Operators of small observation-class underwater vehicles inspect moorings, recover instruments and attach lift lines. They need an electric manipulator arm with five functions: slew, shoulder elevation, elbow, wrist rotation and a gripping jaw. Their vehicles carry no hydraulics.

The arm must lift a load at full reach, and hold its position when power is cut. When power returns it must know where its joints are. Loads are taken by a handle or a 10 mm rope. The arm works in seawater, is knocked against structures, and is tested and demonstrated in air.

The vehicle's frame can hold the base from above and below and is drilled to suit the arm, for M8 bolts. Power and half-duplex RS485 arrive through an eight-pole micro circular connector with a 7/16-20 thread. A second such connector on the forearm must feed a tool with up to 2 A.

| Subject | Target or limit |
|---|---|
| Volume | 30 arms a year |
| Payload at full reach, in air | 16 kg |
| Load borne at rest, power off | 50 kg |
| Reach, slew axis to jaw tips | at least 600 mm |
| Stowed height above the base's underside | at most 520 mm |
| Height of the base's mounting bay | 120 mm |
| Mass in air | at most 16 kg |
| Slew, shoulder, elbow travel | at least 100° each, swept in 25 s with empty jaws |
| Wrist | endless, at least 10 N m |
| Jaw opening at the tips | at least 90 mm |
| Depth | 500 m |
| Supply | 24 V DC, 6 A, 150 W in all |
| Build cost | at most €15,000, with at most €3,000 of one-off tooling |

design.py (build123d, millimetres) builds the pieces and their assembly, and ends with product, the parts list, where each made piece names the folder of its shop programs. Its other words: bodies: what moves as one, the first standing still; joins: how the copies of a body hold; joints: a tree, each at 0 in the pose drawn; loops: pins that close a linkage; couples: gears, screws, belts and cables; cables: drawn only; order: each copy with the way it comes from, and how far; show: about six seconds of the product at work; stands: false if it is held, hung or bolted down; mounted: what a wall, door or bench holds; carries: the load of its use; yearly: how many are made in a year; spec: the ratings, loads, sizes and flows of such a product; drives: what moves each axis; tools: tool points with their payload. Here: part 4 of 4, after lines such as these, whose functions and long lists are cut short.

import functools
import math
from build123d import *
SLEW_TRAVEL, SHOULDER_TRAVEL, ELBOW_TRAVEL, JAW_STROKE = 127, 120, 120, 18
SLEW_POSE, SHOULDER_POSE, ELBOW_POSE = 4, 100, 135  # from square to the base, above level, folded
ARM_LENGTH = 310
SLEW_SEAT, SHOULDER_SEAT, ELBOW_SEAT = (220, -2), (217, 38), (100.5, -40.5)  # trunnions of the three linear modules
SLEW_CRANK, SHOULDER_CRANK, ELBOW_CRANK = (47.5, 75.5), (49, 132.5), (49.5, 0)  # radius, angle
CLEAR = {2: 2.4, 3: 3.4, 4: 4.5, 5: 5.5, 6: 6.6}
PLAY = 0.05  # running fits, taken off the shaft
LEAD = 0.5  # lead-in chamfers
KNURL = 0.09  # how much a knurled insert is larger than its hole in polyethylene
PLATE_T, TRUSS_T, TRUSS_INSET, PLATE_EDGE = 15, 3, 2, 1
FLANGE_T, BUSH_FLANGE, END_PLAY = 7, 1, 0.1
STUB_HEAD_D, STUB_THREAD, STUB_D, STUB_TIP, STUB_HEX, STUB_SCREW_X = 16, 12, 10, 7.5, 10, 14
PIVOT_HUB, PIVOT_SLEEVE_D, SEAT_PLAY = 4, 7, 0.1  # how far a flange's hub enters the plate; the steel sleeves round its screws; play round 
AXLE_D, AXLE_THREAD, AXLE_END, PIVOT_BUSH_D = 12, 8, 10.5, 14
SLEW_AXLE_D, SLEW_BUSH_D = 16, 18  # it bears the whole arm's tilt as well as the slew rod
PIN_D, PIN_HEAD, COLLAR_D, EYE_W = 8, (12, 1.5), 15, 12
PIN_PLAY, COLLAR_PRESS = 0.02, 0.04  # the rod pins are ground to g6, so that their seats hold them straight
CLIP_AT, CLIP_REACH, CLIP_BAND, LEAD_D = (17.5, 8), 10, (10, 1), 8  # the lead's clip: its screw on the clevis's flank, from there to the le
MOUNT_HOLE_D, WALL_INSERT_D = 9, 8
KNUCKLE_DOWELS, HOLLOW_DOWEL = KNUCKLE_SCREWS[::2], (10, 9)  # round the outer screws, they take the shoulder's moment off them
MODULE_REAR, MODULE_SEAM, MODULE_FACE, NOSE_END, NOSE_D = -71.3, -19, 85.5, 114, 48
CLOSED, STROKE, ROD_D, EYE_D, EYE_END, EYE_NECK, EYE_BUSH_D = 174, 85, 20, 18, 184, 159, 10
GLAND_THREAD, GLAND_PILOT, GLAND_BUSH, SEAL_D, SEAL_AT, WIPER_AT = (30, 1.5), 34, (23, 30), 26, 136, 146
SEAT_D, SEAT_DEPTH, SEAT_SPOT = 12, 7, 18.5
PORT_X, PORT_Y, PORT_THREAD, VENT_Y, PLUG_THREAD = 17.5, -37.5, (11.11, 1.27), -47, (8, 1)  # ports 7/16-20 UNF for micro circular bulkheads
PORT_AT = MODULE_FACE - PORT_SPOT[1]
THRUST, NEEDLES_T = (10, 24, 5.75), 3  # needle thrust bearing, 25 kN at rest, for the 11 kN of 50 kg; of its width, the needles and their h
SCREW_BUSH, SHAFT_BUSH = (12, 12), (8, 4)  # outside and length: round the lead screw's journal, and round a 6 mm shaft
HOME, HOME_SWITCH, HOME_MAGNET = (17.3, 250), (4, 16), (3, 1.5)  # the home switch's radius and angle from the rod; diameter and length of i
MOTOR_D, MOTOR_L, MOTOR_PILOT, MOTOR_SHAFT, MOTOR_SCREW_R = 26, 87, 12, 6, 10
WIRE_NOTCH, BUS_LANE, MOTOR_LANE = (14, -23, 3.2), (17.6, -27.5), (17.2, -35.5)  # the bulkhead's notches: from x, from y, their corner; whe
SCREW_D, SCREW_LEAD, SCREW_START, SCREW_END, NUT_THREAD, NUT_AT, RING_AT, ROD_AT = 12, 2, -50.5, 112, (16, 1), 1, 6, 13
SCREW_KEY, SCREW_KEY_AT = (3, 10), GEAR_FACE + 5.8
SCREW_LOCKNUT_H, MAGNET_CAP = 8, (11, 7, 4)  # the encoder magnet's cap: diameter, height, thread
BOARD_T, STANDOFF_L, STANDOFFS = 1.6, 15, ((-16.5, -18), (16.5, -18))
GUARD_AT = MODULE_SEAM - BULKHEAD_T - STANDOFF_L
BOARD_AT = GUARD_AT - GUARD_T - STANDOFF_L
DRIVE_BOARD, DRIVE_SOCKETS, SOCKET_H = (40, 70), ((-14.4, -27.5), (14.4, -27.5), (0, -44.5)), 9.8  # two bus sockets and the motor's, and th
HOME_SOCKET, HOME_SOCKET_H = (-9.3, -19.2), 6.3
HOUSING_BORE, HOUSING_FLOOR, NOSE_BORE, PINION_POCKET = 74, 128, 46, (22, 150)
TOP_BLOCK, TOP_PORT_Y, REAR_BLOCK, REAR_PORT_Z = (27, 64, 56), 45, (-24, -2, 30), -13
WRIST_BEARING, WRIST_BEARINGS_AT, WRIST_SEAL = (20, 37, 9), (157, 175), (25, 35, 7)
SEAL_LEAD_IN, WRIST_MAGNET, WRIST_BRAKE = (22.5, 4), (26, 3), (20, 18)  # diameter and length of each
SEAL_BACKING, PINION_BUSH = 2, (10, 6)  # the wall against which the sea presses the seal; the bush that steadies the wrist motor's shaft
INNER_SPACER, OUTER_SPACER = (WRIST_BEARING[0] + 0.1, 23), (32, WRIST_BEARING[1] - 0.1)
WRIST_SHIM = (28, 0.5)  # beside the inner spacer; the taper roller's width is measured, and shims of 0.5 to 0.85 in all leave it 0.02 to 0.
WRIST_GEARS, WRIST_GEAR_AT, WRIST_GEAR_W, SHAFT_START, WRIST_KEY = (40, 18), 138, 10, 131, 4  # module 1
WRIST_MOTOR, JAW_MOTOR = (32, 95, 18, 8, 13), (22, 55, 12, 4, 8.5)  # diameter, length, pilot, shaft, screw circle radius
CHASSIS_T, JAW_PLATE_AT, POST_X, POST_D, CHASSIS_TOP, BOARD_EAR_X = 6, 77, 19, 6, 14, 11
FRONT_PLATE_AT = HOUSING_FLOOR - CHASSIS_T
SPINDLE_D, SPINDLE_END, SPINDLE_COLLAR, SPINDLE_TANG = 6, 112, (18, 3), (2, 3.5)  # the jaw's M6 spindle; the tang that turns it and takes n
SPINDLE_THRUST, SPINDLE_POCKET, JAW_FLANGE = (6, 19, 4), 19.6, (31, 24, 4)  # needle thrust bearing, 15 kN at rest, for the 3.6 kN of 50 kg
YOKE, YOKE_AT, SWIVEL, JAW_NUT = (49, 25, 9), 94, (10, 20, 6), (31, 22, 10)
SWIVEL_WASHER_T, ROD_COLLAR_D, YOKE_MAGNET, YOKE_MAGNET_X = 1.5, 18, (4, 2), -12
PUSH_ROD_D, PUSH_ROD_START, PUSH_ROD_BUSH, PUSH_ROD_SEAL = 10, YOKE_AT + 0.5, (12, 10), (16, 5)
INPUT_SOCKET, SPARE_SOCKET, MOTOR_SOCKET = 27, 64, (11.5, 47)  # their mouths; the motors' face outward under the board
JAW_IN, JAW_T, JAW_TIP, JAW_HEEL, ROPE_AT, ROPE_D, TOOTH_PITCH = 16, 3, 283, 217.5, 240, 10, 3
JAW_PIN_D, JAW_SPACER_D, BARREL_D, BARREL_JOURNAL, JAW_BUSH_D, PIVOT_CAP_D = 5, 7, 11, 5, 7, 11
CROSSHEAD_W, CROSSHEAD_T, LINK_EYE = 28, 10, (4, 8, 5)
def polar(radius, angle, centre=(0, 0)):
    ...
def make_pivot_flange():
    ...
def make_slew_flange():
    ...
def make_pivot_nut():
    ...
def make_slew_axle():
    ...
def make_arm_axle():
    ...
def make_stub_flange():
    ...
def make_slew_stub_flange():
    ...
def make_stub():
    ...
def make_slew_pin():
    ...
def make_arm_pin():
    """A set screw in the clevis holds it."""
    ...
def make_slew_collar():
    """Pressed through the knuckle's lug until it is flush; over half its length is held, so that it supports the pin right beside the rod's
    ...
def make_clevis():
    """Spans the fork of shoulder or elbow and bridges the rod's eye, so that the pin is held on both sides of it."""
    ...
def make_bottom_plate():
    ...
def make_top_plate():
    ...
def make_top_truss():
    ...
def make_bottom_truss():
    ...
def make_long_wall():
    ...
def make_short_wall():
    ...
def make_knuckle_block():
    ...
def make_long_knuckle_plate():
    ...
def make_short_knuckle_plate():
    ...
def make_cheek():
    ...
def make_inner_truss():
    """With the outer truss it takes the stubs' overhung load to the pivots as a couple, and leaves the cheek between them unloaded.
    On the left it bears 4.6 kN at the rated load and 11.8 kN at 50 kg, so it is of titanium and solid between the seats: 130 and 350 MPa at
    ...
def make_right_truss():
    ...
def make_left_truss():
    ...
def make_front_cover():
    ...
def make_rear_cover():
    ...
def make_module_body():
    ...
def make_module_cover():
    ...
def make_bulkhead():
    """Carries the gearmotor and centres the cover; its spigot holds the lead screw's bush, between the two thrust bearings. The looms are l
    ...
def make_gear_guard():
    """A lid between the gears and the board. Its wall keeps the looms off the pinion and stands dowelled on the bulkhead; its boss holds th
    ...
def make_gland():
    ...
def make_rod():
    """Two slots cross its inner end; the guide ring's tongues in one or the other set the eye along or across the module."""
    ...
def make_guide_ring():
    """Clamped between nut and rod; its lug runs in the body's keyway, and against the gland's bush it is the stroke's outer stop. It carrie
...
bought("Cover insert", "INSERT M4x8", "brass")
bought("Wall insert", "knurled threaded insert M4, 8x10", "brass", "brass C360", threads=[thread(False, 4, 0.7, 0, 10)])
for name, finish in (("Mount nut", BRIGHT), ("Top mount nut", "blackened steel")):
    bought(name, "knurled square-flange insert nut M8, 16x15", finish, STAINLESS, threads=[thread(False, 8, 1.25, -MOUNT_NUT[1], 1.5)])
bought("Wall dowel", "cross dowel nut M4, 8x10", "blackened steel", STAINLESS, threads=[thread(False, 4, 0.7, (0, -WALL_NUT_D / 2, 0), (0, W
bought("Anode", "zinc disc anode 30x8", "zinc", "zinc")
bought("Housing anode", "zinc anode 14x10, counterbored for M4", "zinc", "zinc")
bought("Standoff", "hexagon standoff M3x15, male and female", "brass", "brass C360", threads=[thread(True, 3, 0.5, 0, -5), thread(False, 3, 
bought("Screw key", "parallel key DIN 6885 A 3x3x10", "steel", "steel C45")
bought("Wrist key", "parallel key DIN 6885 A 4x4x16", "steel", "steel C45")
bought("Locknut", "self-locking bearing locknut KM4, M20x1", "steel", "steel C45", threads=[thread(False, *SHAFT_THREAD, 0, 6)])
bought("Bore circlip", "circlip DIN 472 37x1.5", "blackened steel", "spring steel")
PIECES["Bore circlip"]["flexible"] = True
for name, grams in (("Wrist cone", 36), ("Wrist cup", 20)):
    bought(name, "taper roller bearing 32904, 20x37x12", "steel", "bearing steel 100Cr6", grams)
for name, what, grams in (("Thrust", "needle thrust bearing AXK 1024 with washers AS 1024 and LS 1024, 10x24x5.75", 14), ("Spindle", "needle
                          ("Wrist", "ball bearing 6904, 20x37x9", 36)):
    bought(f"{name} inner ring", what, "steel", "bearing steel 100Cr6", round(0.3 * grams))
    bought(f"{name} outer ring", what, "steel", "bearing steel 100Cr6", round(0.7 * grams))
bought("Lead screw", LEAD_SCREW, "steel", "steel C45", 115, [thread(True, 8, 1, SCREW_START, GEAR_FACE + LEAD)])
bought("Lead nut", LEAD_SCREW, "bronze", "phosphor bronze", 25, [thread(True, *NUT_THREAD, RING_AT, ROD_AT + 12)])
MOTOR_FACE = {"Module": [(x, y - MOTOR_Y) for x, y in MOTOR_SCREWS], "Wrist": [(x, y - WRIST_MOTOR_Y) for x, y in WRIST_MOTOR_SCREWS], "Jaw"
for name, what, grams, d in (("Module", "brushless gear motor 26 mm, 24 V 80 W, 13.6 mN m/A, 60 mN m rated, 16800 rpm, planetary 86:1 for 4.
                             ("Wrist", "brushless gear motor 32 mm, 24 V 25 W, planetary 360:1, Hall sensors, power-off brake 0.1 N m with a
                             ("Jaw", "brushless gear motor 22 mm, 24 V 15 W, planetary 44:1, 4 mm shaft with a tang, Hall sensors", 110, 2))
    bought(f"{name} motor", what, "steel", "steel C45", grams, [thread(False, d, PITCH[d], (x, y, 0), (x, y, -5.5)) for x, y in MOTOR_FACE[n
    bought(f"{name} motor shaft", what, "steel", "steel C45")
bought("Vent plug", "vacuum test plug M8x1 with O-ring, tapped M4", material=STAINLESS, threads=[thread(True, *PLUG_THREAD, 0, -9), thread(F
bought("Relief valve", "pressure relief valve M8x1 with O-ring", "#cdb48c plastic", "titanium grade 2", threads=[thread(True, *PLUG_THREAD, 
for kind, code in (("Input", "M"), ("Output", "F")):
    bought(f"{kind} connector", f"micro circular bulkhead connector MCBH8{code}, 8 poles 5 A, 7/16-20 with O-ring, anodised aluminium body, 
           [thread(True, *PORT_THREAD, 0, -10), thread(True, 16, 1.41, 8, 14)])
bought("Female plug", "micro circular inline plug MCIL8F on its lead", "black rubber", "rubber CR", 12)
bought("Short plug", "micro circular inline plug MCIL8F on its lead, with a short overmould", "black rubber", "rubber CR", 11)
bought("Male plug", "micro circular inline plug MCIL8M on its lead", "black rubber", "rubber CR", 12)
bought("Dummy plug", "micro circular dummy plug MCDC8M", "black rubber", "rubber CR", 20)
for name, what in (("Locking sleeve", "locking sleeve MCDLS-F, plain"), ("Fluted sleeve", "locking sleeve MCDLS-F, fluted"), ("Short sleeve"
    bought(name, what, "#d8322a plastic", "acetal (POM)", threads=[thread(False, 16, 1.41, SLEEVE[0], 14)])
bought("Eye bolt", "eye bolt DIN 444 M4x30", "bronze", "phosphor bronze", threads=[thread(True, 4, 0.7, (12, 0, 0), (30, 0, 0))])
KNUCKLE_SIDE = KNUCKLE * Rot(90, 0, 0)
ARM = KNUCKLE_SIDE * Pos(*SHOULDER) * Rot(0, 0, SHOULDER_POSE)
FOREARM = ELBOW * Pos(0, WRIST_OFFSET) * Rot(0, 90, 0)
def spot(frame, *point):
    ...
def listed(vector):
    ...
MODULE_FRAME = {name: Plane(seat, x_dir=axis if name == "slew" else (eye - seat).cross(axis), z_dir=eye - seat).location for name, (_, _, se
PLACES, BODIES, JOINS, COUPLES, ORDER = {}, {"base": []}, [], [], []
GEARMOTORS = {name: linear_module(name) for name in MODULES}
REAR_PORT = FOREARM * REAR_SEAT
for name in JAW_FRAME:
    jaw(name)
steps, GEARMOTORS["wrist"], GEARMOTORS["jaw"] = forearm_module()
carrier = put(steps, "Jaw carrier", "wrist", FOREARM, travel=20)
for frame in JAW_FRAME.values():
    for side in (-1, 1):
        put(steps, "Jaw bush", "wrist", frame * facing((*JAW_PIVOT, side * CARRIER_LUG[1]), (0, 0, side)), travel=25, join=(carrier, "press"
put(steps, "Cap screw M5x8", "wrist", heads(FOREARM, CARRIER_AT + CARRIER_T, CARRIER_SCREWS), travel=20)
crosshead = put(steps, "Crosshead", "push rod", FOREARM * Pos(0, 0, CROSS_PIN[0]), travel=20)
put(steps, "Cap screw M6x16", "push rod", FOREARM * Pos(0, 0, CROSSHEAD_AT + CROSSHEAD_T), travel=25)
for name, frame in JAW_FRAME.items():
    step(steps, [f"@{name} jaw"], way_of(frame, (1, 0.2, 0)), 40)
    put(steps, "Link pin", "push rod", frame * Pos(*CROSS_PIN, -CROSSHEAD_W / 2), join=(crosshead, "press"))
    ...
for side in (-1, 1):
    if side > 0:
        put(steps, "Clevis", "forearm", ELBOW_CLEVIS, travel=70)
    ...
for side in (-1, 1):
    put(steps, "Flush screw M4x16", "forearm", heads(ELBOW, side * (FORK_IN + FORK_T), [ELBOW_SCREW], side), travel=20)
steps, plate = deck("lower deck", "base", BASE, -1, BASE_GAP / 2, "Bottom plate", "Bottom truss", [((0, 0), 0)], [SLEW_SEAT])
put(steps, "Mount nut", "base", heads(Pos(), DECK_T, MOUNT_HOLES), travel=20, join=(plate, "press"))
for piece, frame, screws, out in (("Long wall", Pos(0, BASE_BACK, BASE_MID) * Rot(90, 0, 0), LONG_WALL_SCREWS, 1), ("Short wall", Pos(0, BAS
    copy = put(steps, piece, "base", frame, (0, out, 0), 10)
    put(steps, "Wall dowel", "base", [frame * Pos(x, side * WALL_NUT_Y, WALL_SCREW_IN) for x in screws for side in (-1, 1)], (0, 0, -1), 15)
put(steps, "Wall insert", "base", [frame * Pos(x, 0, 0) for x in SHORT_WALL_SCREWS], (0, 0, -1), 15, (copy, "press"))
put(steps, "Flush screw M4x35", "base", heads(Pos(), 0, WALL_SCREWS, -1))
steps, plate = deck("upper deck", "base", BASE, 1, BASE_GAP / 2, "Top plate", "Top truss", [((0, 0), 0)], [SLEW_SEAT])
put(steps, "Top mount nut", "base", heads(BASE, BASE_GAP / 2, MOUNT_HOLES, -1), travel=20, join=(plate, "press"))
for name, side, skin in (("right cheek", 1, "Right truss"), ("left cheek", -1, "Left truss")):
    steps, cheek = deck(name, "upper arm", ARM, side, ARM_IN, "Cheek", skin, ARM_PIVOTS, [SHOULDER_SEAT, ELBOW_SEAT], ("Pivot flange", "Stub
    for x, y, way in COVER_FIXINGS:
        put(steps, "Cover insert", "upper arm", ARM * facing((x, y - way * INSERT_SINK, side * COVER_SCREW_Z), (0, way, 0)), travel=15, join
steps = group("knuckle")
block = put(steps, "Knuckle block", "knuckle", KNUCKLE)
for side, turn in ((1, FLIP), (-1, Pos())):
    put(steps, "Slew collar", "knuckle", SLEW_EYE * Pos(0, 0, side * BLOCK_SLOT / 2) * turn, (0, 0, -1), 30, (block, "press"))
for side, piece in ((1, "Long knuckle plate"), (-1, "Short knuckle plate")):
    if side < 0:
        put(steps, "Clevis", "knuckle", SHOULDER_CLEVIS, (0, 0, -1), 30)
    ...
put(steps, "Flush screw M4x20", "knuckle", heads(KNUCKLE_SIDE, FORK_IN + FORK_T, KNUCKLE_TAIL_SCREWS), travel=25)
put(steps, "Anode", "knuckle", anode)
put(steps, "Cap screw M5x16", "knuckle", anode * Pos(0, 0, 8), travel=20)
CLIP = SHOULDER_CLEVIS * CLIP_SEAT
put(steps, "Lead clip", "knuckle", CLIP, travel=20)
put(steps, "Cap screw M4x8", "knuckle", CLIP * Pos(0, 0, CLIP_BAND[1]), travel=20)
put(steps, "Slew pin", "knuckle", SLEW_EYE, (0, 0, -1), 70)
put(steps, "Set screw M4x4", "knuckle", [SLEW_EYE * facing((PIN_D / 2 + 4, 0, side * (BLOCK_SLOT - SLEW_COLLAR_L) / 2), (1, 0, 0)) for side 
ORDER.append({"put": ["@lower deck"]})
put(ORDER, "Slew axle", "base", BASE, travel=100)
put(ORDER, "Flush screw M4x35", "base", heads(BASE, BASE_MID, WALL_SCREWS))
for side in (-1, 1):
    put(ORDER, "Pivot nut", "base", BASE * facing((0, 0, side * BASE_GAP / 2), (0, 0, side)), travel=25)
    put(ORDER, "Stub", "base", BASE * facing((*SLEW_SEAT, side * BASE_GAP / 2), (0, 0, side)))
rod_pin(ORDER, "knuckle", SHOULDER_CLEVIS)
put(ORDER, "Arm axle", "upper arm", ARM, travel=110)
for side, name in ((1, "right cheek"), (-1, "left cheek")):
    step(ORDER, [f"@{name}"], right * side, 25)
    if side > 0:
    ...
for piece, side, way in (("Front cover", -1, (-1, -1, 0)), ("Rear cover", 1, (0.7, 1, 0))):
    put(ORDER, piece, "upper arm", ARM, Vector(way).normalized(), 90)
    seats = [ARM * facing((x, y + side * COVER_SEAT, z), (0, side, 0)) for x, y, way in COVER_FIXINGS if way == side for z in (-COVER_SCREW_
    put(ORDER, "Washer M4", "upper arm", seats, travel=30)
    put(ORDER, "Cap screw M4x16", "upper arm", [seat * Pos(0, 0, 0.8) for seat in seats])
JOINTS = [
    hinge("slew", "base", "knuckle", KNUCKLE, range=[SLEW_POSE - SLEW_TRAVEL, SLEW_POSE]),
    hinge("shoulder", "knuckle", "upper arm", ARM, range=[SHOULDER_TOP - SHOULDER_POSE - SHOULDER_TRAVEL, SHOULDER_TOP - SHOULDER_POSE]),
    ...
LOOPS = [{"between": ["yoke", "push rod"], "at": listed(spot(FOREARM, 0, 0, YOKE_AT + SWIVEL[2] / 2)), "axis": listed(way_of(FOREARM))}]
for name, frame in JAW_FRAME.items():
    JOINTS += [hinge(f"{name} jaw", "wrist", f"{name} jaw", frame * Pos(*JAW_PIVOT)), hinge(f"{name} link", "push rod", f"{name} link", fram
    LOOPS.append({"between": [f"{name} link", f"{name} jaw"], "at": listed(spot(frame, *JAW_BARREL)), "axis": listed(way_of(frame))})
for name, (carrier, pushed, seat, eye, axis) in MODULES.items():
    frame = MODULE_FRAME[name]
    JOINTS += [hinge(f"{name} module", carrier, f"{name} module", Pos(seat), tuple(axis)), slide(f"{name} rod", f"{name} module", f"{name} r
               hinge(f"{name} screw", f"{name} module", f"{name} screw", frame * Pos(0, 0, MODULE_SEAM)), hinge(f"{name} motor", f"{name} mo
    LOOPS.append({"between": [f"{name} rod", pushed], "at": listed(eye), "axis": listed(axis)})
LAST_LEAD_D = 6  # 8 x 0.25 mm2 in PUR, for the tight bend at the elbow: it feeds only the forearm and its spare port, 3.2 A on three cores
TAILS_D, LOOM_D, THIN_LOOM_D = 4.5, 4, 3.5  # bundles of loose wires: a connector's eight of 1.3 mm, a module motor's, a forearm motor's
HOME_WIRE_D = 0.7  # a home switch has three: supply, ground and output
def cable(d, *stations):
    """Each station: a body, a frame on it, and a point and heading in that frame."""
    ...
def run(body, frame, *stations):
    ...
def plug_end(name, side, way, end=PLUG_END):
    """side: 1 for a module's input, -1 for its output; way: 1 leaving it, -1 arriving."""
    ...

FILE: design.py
CABLES = [
    cable(LEAD_D, plug_end("slew", 1, 1), *run("base", Pos(), ((24, -58, 13), (-1, -0.05, 0)), ((-38, -60, 13), (-1, 0, 0)), ((-72, -60, -16), (-0.2, 0, -1)), ((-85, -60, -125), (-0.05, 0, -1)))),
    # Clipped to the knuckle: 390 of this lead loop beside it, where the slew's far end asks 370, and 256 coil round the shoulder's axle, on a radius of 28 or more in every pose
    cable(LEAD_D, plug_end("slew", -1, 1),
          *run("knuckle", KNUCKLE_SIDE, ((39.5, 39, -40), (-0.15, 0.55, 1)), ((39, 49, 25.5), (-0.05, 0.05, 1)), ((-0.5, 39, 73.5), (-1, -0.85, 0.2)), ((-9, -9.5, 78.5), (0.65, -1, 0.2)), ((34.5, -24, 84), (1, 0.25, 0)),
               ((66.5, 14, 51.5), (-0.05, 0.35, -1))),
          *run("knuckle", CLIP, *[((CLIP_REACH, side * CLIP_BAND[0] / 2, 5.2), (0, 1, 0)) for side in (-1, 1)]),
          *run("knuckle", KNUCKLE_SIDE, ((77.5, 5.5, -24), (1, -0.75, -0.45)), ((111, -13, -16.5), (1, -0.2, 0.5)), ((131.5, -6, 5), (0.3, 0.55, 1)), ((126, 23, 27), (-0.7, 1, 0.4)),
               ((97.5, 50, 24.5), (-1, 0.35, -0.25)), ((64, 54, 22), (-1, 0.3, 0.05))), plug_end("shoulder", 1, -1, SHORT_PLUG_END)),
    # 382 long: it turns back at each end across the arm's width, on a radius of 28 or more as the two modules swing, and runs in the channel between them
    cable(LEAD_D, plug_end("shoulder", -1, 1),
          *run("upper arm", ARM, ((47.5, 6.5, 8.5), (-0.75, -0.3, -1)), ((44.5, -2, -22.5), (0.5, -0.3, -1)), ((71, -7, -39.5), (1, 0, -0.1)), ((159.5, -2, -25.5), (1, 0.05, 0)), ((248, 1, -40), (1, -0.05, 0.15)),
               ((274, -4.5, -22), (0.5, -0.3, 1)), ((270.5, -14, 8.5), (-0.75, -0.3, 1))), plug_end("elbow", 1, -1)),
    # 131 long: it lies over the elbow's axle when folded, and bows toward the front when stretched, on a radius of 21 or more
    cable(LAST_LEAD_D, plug_end("elbow", -1, 1), *run("upper arm", ARM, ((266.5, -36.5, 21.5), (0.45, 1, -0.05)), ((281.5, -2.5, 16), (0.65, 1, -0.35)), ((306.5, 13.5, 5.5), (1, 0.05, -0.35))),
          ("forearm", REAR_PORT, (0, 0, SHORT_PLUG_END), (0, 0, -1))),
]
BACK, FORWARD, SOCKET_TOP = (0, 0, -1), (0, 0, 1), BOARD_AT + SOCKET_H
for name, frame in MODULE_FRAME.items():
    for side, socket in zip((-1, 1), DRIVE_SOCKETS):
        x, y = side * BUS_LANE[0], BUS_LANE[1]
        CABLES.append(cable(TAILS_D, *run(f"{name} module", frame, ((side * PORT_X, PORT_Y, PORT_AT - 10), BACK), ((x, y, 46), BACK), ((x, y, MODULE_SEAM), BACK), ((x + side, y, GUARD_AT + 4), BACK), ((*socket, SOCKET_TOP), (-side, 0, -1)))))
    CABLES.append(cable(LOOM_D, *run(f"{name} module", frame, ((12, -36, 44), (0.9, 0, -1)), ((*MOTOR_LANE, 28), BACK), ((*MOTOR_LANE, MODULE_SEAM - 2), BACK), ((12.5, -44, GUARD_AT), (-0.95, -0.7, -1)),
                                     ((*DRIVE_SOCKETS[2], SOCKET_TOP), (-1, 0.35, -0.3)))))
    for k in range(3):
        CABLES.append(cable(HOME_WIRE_D, *run(f"{name} module", frame * Pos(*polar(0.45, 120 * k)), ((*polar(*HOME), ROD_AT - HOME_SWITCH[1]), BACK), ((-8.5, -19.5, -10), (-0.9, -0.8, -1)),
                                              ((-15.9, -24.6, MODULE_SEAM - 3), BACK), ((-15.9, -24.6, GUARD_AT + 2), BACK), ((*HOME_SOCKET, BOARD_AT + HOME_SOCKET_H), (0.3, 0.2, -1)))))
ON_BOARD, UNDER_BOARD = CHASSIS_TOP + BOARD_T + TAILS_D / 2, CHASSIS_TOP - THIN_LOOM_D / 2
CABLES += [
    cable(TAILS_D, ("forearm", REAR_PORT, (0, 0, -10), BACK),
          *run("forearm", FOREARM, ((0, 17.5, -6.5), (0, 0.5, 1)), ((-5.5, 14.5, 11.5), (-1, -0.65, 0.65)), ((-14.5, -20, 11), (-0.15, -1, 0.5)), ((-18, -26, 23.5), (-0.2, 0.2, 1)), ((-19.5, -15, 32.5), (0, 1, 0)),
               ((-10.5, 10, 14.5), (1, 0.75, 0)), ((0, ON_BOARD, INPUT_SOCKET), FORWARD))),
    cable(TAILS_D, *run("forearm", FOREARM, ((0, TOP_PORT_Y, TOP_BLOCK[1] - 10), BACK), ((0, 42.5, 47), (0, -0.9, -1)), ((1.5, 33.5, 44.5), (0.15, -1, 0.35)), ((-5.5, 22.5, 48.5), (-1, -0.65, -0.25)), ((-12, 18.5, 39), BACK),
                        ((-1, 22.5, 28.5), (1, 0.1, 0)), ((10.5, 20.5, 39.5), FORWARD), ((0, ON_BOARD, SPARE_SOCKET), FORWARD))),
    cable(THIN_LOOM_D, *run("forearm", FOREARM, ((-MOTOR_SOCKET[0], UNDER_BOARD, MOTOR_SOCKET[1]), (-1, -0.3, 0)), ((-20, 2, 45.5), (-0.1, -1, -0.15)), ((-14, -23, 32), (0.4, -1, -0.4)))),
    cable(THIN_LOOM_D, *run("forearm", FOREARM, ((MOTOR_SOCKET[0], UNDER_BOARD, MOTOR_SOCKET[1]), (1, -0.3, -0.3)), ((20, 3.5, 38), (0, -0.85, -1)), ((10.5, -3, 14), (-1, 0, -1)))),
]


def copies(piece, shape):
    return [where * shape for where in PLACES[piece]]


if __name__ == "__main__":
    assembly = Compound(children=[
        *copies("Bottom plate", make_bottom_plate()),  # Bottom plate
        *copies("Top plate", make_top_plate()),  # Top plate
        *copies("Top truss", make_top_truss()),  # Top truss
        *copies("Bottom truss", make_bottom_truss()),  # Bottom truss
        *copies("Long wall", make_long_wall()),  # Long wall
        *copies("Short wall", make_short_wall()),  # Short wall
        *copies("Pivot flange", make_pivot_flange()),  # Pivot flange
        *copies("Slew flange", make_slew_flange()),  # Slew flange
        *copies("Pivot nut", make_pivot_nut()),  # Pivot nut
        *copies("Slew axle", make_slew_axle()),  # Slew axle
        *copies("Arm axle", make_arm_axle()),  # Arm axle
        *copies("Stub flange", make_stub_flange()),  # Stub flange
        *copies("Slew stub flange", make_slew_stub_flange()),  # Slew stub flange
        *copies("Stub", make_stub()),  # Stub
        *copies("Slew pin", make_slew_pin()),  # Slew pin
        *copies("Arm pin", make_arm_pin()),  # Arm pin
        *copies("Slew collar", make_slew_collar()),  # Slew collar
        *copies("Clevis", make_clevis()),  # Clevis
        *copies("Knuckle block", make_knuckle_block()),  # Knuckle block
        *copies("Long knuckle plate", make_long_knuckle_plate()),  # Long knuckle plate
        *copies("Short knuckle plate", make_short_knuckle_plate()),  # Short knuckle plate
        *copies("Cheek", make_cheek()),  # Cheek
        *copies("Right truss", make_right_truss()),  # Right truss
        *copies("Left truss", make_left_truss()),  # Left truss
        *copies("Inner truss", make_inner_truss()),  # Inner truss
        *copies("Front cover", make_front_cover()),  # Front cover
        *copies("Rear cover", make_rear_cover()),  # Rear cover
        *copies("Module body", make_module_body()),  # Module body
        *copies("Module cover", make_module_cover()),  # Module cover
        *copies("Bulkhead", make_bulkhead()),  # Bulkhead
        *copies("Gear guard", make_gear_guard()),  # Gear guard
        *copies("Gland", make_gland()),  # Gland
        *copies("Rod", make_rod()),  # Rod
        *copies("Guide ring", make_guide_ring()),  # Guide ring
        *copies("Screw wheel", make_screw_wheel()),  # Screw wheel
        *copies("Motor pinion", make_motor_pinion()),  # Motor pinion
        *copies("Drive board", make_drive_board()),  # Drive board
        *copies("Elbow plate", make_elbow_plate()),  # Elbow plate
        *copies("Cross dowel", make_cross_dowel()),  # Cross dowel
        *copies("Rear cap", make_rear_cap()),  # Rear cap
        *copies("Forearm housing", make_forearm_housing()),  # Forearm housing
        *copies("Nose cap", make_nose_cap()),  # Nose cap
        *copies("Wrist shaft", make_wrist_shaft()),  # Wrist shaft
        *copies("Inner spacer", make_inner_spacer()),  # Inner spacer
        *copies("Outer spacer", make_outer_spacer()),  # Outer spacer
        *copies("Wrist wheel", make_wrist_wheel()),  # Wrist wheel
        *copies("Wrist pinion", make_wrist_pinion()),  # Wrist pinion
        *copies("Wrist motor plate", make_wrist_motor_plate()),  # Wrist motor plate
        *copies("Jaw motor plate", make_jaw_motor_plate()),  # Jaw motor plate
        *copies("Jaw motor flange", make_jaw_motor_flange()),  # Jaw motor flange
        *copies("Jaw spindle", make_jaw_spindle()),  # Jaw spindle
        *copies("Guide post", make_guide_post()),  # Guide post
        *copies("Yoke", make_yoke()),  # Yoke
        *copies("Jaw nut", make_jaw_nut()),  # Jaw nut
        *copies("Push rod", make_push_rod()),  # Push rod
        *copies("Forearm board", make_forearm_board()),  # Forearm board
        *copies("Jaw carrier", make_jaw_carrier()),  # Jaw carrier
        *copies("Right jaw plate", make_right_jaw_plate()),  # Right jaw plate
        *copies("Left jaw plate", make_left_jaw_plate()),  # Left jaw plate
        *copies("Jaw spacer", make_jaw_spacer()),  # Jaw spacer
        *copies("Jaw pin", make_jaw_pin()),  # Jaw pin
        *copies("Pivot cap", make_pivot_cap()),  # Pivot cap
        *copies("Link barrel", make_link_barrel()),  # Link barrel
        *copies("Crosshead", make_crosshead()),  # Crosshead
        *copies("Lead screw", make_lead_screw()),  # Lead screw
        *copies("Lead nut", make_lead_nut()),  # Lead nut
        *copies("Cover O-ring", make_cover_o_ring()),  # Cover O-ring
        *copies("Thermal pad", make_thermal_pad()),  # Thermal pad
        *copies("Standoff", make_standoff()),  # Standoff
        *copies("Locknut", make_locknut()),  # Locknut
        *copies("Wall dowel", make_wall_dowel()),  # Wall dowel
        *copies("Mount nut", make_mount_nut()),  # Mount nut
        *copies("Top mount nut", make_mount_nut()),  # Top mount nut
        *copies("Vent plug", make_vent_plug()),  # Vent plug
        *copies("Relief valve", make_relief_valve()),  # Relief valve
        *copies("Locking sleeve", make_locking_sleeve(0)),  # Locking sleeve
        *copies("Fluted sleeve", make_locking_sleeve(16)),  # Fluted sleeve
        *copies("Short sleeve", make_locking_sleeve(0, SHORT_SLEEVE_END)),  # Short sleeve
        *copies("Eye bolt", make_eye_bolt()),  # Eye bolt
        *copies("Module motor", make_gearmotor(MOTOR_D, MOTOR_L, MOTOR_PILOT, MOTOR_SHAFT, MOTOR_FACE["Module"], 3)),  # Module motor
        *copies("Module motor shaft", make_motor_shaft(MOTOR_SHAFT, MODULE_SEAM - GUARD_AT + SHAFT_BUSH[1] + LEAD, key=(6.5, 18.5))),  # Module motor shaft
        *copies("Wrist motor", make_gearmotor(*WRIST_MOTOR[:4], MOTOR_FACE["Wrist"], 3, WRIST_BRAKE)),  # Wrist motor
        *copies("Wrist motor shaft", make_motor_shaft(WRIST_MOTOR[3], PINION_POCKET[1] + PINION_BUSH[1] - FRONT_PLATE_AT, key=(10, 24))),  # Wrist motor shaft
        *copies("Jaw motor", make_gearmotor(*JAW_MOTOR[:4], MOTOR_FACE["Jaw"], 2)),  # Jaw motor
        *copies("Jaw motor shaft", make_motor_shaft(JAW_MOTOR[3], JAW_FLANGE[2] + 3, tang=SPINDLE_TANG)),  # Jaw motor shaft
        *copies("Thrust inner ring", make_thrust_washer(*THRUST)),  # Thrust inner ring
        *copies("Thrust outer ring", make_thrust_needles(*THRUST)),  # Thrust outer ring
        *copies("Spindle inner ring", make_thrust_washer(*SPINDLE_THRUST)),  # Spindle inner ring
        *copies("Spindle outer ring", make_thrust_needles(*SPINDLE_THRUST)),  # Spindle outer ring
        *copies("Wrist inner ring", make_inner_ring(*WRIST_BEARING)),  # Wrist inner ring
        *copies("Wrist outer ring", make_outer_ring(*WRIST_BEARING)),  # Wrist outer ring
        *copies("Wrist cone", make_taper_cone()),  # Wrist cone
        *copies("Wrist cup", make_taper_cup()),  # Wrist cup
        *copies("Swivel washer", make_ring(SWIVEL[0], SWIVEL[1] - 2 * PLAY, SWIVEL_WASHER_T)),  # Swivel washer
        *copies("Trunnion bush", make_flanged_bush(STUB_D, SEAT_D, 18, 8)),  # Trunnion bush
        *copies("Pivot bush", make_flanged_bush(AXLE_D, PIVOT_BUSH_D, 20, 10)),  # Pivot bush
        *copies("Slew bush", make_flanged_bush(SLEW_AXLE_D, SLEW_BUSH_D, 24, 10)),  # Slew bush
        *copies("Gland bush", make_ring(ROD_D, *GLAND_BUSH)),  # Gland bush
        *copies("Eye bush", make_ring(PIN_D - PIN_PLAY + PLAY, EYE_BUSH_D, EYE_W)),  # Eye bush
        *copies("Push rod bush", make_ring(PUSH_ROD_D, *PUSH_ROD_BUSH)),  # Push rod bush
        *copies("Jaw bush", make_flanged_bush(JAW_PIN_D, JAW_BUSH_D, 11, JAW_T + BUSH_FLANGE)),  # Jaw bush
        *copies("Pinion bush", make_ring(WRIST_MOTOR[3] + PLAY, *PINION_BUSH)),  # Pinion bush
        *copies("Screw bush", make_ring(THRUST[0] + PLAY, *SCREW_BUSH)),  # Screw bush
        *copies("Shaft bush", make_ring(MOTOR_SHAFT + PLAY, *SHAFT_BUSH)),  # Shaft bush
        *copies("Wrist shim", make_ring(INNER_SPACER[0], *WRIST_SHIM)),  # Wrist shim
        *copies("Pivot sleeve", make_ring(4.3, PIVOT_SLEEVE_D + KNURL, PLATE_T)),  # Pivot sleeve
        *copies("Hollow dowel", make_ring(CLEAR[6], *HOLLOW_DOWEL)),  # Hollow dowel
        *copies("Lead clip", make_lead_clip()),  # Lead clip
        *copies("Encoder magnet", make_encoder_magnet()),  # Encoder magnet
        *copies("Wrist magnet", make_ring(SHAFT_THREAD[0] + 0.1, *WRIST_MAGNET)),  # Wrist magnet
        *copies("Yoke magnet", make_disc_magnet(*YOKE_MAGNET)),  # Yoke magnet
        *copies("Home magnet", make_disc_magnet(*HOME_MAGNET)),  # Home magnet
        *copies("Home switch", make_dowel(*HOME_SWITCH)),  # Home switch
        *copies("Rod seal", make_lip_seal(ROD_D, SEAL_D, 4.5)),  # Rod seal
        *copies("Rod wiper", make_lip_seal(ROD_D, SEAL_D, 3.5)),  # Rod wiper
        *copies("Shaft seal", make_lip_seal(*WRIST_SEAL)),  # Shaft seal
        *copies("Push rod seal", make_lip_seal(PUSH_ROD_D, PUSH_ROD_SEAL[0], 4.5)),  # Push rod seal
        *copies("O-ring 31x1.5", make_o_ring(31.35, 1.5)),  # O-ring 31x1.5
        *copies("O-ring 42x1.5", make_o_ring(43.35, 1.5)),  # O-ring 42x1.5
        *copies("O-ring 70x1.5", make_o_ring(71.35, 1.5)),  # O-ring 70x1.5
        *copies("Input connector", make_bulkhead_connector(True)),  # Input connector
        *copies("Output connector", make_bulkhead_connector(False)),  # Output connector
        *copies("Female plug", make_plug(False)),  # Female plug
        *copies("Short plug", make_plug(False, end=SHORT_PLUG_END)),  # Short plug
        *copies("Male plug", make_plug(True)),  # Male plug
        *copies("Dummy plug", make_plug(True, 73)),  # Dummy plug
        *copies("Anode", make_ring(CLEAR[5], 30, 8)),  # Anode
        *copies("Housing anode", make_housing_anode()),  # Housing anode
        *copies("Cover insert", make_insert()),  # Cover insert
        *copies("Wall insert", make_ring(4, WALL_INSERT_D, 10)),  # Wall insert
        *copies("Screw key", make_key(*SCREW_KEY)),  # Screw key
        *copies("Wrist key", make_key(WRIST_KEY, 16)),  # Wrist key
        *copies("Bore circlip", make_circlip(39, 3.6, 1.5)),  # Bore circlip
        *copies("Screw locknut", make_hexagon(8, 13, SCREW_LOCKNUT_H)),  # Screw locknut
        *copies("Nut M4", make_hexagon(4, 7, 3.2)),  # Nut M4
        *copies("Washer M4", make_ring(4.3, 9, 0.8)),  # Washer M4
        *copies("Washer M5", make_ring(5.3, 9, 1)),  # Washer M5
        *copies("Dowel 3x10", make_dowel(3, 10)),  # Dowel 3x10
        *copies("Link pin", make_dowel(LINK_EYE[0], CROSSHEAD_W)),  # Link pin
        *copies("Cap screw M2x6", make_cap_screw(2, 6)),  # Cap screw M2x6
        *copies("Cap screw M3x6", make_cap_screw(3, 6)),  # Cap screw M3x6
        *copies("Cap screw M3x10", make_cap_screw(3, 10)),  # Cap screw M3x10
        *copies("Cap screw M3x12", make_cap_screw(3, 12)),  # Cap screw M3x12
        *copies("Cap screw M3x20", make_cap_screw(3, 20)),  # Cap screw M3x20

        *copies("Cap screw M4x8", make_cap_screw(4, 8)),  # Cap screw M4x8
        *copies("Cap screw M4x12", make_cap_screw(4, 12)),  # Cap screw M4x12
        *copies("Cap screw M4x16", make_cap_screw(4, 16)),  # Cap screw M4x16
        *copies("Cap screw M4x75", make_cap_screw(4, 75)),  # Cap screw M4x75
        *copies("Cap screw M5x8", make_cap_screw(5, 8)),  # Cap screw M5x8
        *copies("Cap screw M5x16", make_cap_screw(5, 16)),  # Cap screw M5x16
        *copies("Cap screw M5x30", make_cap_screw(5, 30)),  # Cap screw M5x30
        *copies("Cap screw M6x16", make_cap_screw(6, 16)),  # Cap screw M6x16
        *copies("Flush screw M3x10", make_flush_screw(3, 10)),  # Flush screw M3x10
        *copies("Flush screw M3x12", make_flush_screw(3, 12)),  # Flush screw M3x12
        *copies("Flush screw M3x16", make_flush_screw(3, 16)),  # Flush screw M3x16
        *copies("Flush screw M4x10", make_flush_screw(4, 10)),  # Flush screw M4x10
        *copies("Flush screw M4x16", make_flush_screw(4, 16)),  # Flush screw M4x16
        *copies("Flush screw M4x20", make_flush_screw(4, 20)),  # Flush screw M4x20
        *copies("Flush screw M4x25", make_flush_screw(4, 25)),  # Flush screw M4x25
        *copies("Flush screw M4x35", make_flush_screw(4, 35)),  # Flush screw M4x35
        *copies("Flush screw M6x25", make_flush_screw(6, 25)),  # Flush screw M6x25
        *copies("Set screw M3x4", make_set_screw(3, 4)),  # Set screw M3x4
        *copies("Set screw M4x4", make_set_screw(4, 4)),  # Set screw M4x4
    ])

# A linear module: the motor, 86:1 at 0.7, and the spur pair with the screw's bearings at 0.88 give 1.14 N m for each ampere in a phase. At a running friction of 0.10 the greased screw makes 1275 N of that:
# ROD_FORCE at the motor's rated 4.4 A, and ROD_PEAK at the limit of 4.7 A. From rest, at 0.15, it makes 965 N, so shoulder and elbow get 6 A for the motor's first turns, which start 5800 N.
# Its controller draws 38 W at most, so the speed falls from about 190 kgf on; ROD_FORCE comes at 1.1 mm/s and ROD_PEAK at 1.
# The rated load asks 4200 N of the shoulder's rod, and up to 5300 at the bottom of its range with the bushes' friction. Of the stretched elbow's it asks 2800 N, 3300 with friction,
# and 5550 with the seals' drag and the 1890 N with which 600 m of water push each rod in.
ROD_FORCE, ROD_PEAK, ROD_SPEED, PAYLOAD = 5600, 6000, 4, 16
STRETCHED = {  # each crank's travel, and its trunnion and pin with the arm straight ahead and level
    "slew": (SLEW_TRAVEL, SLEW_SEAT, polar(SLEW_CRANK[0], SLEW_CRANK[1] - 180)),
    "shoulder": (SHOULDER_TRAVEL, SHOULDER_SEAT, polar(*SHOULDER_CRANK)),
    "elbow": (ELBOW_TRAVEL, (ELBOW_SEAT[0] - ARM_LENGTH, ELBOW_SEAT[1]), polar(ELBOW_CRANK[0], ELBOW_TRAVEL - ELBOW_POSE)),
}


def crank_drive(name, travel, seat, pin):
    """A crank's torque changes with its angle; it is rated in air with the arm stretched, and its speed is the mean under a light load"""
    lever = abs(seat[0] * pin[1] - seat[1] * pin[0]) / math.dist(seat, pin) / 1000
    return {"joint": name, "by": GEARMOTORS[name], "rated": round(ROD_FORCE * lever), "peak": round(ROD_PEAK * lever), "speed": round(travel * ROD_SPEED / STROKE, 1), "brake": False}


SHOW = ((-55, -40, 80, 0, JAW_STROKE, 1.8), (-55, -80, 100, 90, JAW_STROKE, 1.2), (-55, -80, 100, 90, 2, 0.6), (-105, -30, 60, 360, 2, 1.8), (0, 0, 0, 360, 0, 1.6))
product = {
    "name": "Five-function electric ROV manipulator arm",
    "yearly": YEARLY,
    "pieces": PIECES,
    "bodies": BODIES,
    "joins": JOINS,
    "joints": JOINTS,
    "loops": LOOPS,
    "couples": COUPLES,
    "cables": CABLES,
    "order": ORDER,
    # The jaw's forces are the push rod's; the tips pinch with a tenth of them, so a heavy load is taken by a handle or rope that the locked jaws close round
    "drives": [crank_drive(name, *linkage) for name, linkage in STRETCHED.items()]
    + [{"joint": "wrist", "by": GEARMOTORS["wrist"], "rated": 12, "peak": 16, "speed": 45, "brake": True}, {"joint": "jaw", "by": GEARMOTORS["jaw"], "rated": 600, "peak": 785, "speed": 3, "brake": False}],
    "tools": [{"on": "Jaw carrier-1", "at": listed(spot(FOREARM, 0, 0, JAW_TIP)), "payload_kg": PAYLOAD}],
    "stands": False,
    # The vehicle's frame lies on both trusses and takes the arm's moment as a couple. Its M8 bolts clamp steel only: the lower truss under its nuts, and 16 x 3 washers, which all lie flat in the upper truss's windows, on the upper nuts' ends
    "mounted": ["Bottom truss-1", "Top truss-1"],
    "carries": [{"on": ["Jaw carrier-1"], "newtons": round(9.81 * PAYLOAD)}],
    "show": [{"move": dict(zip(("slew", "shoulder", "elbow", "wrist", "jaw"), pose)), "seconds": seconds} for *pose, seconds in SHOW],
    "spec": {"grams": 16000, "volts": 24, "watts": 150},
}
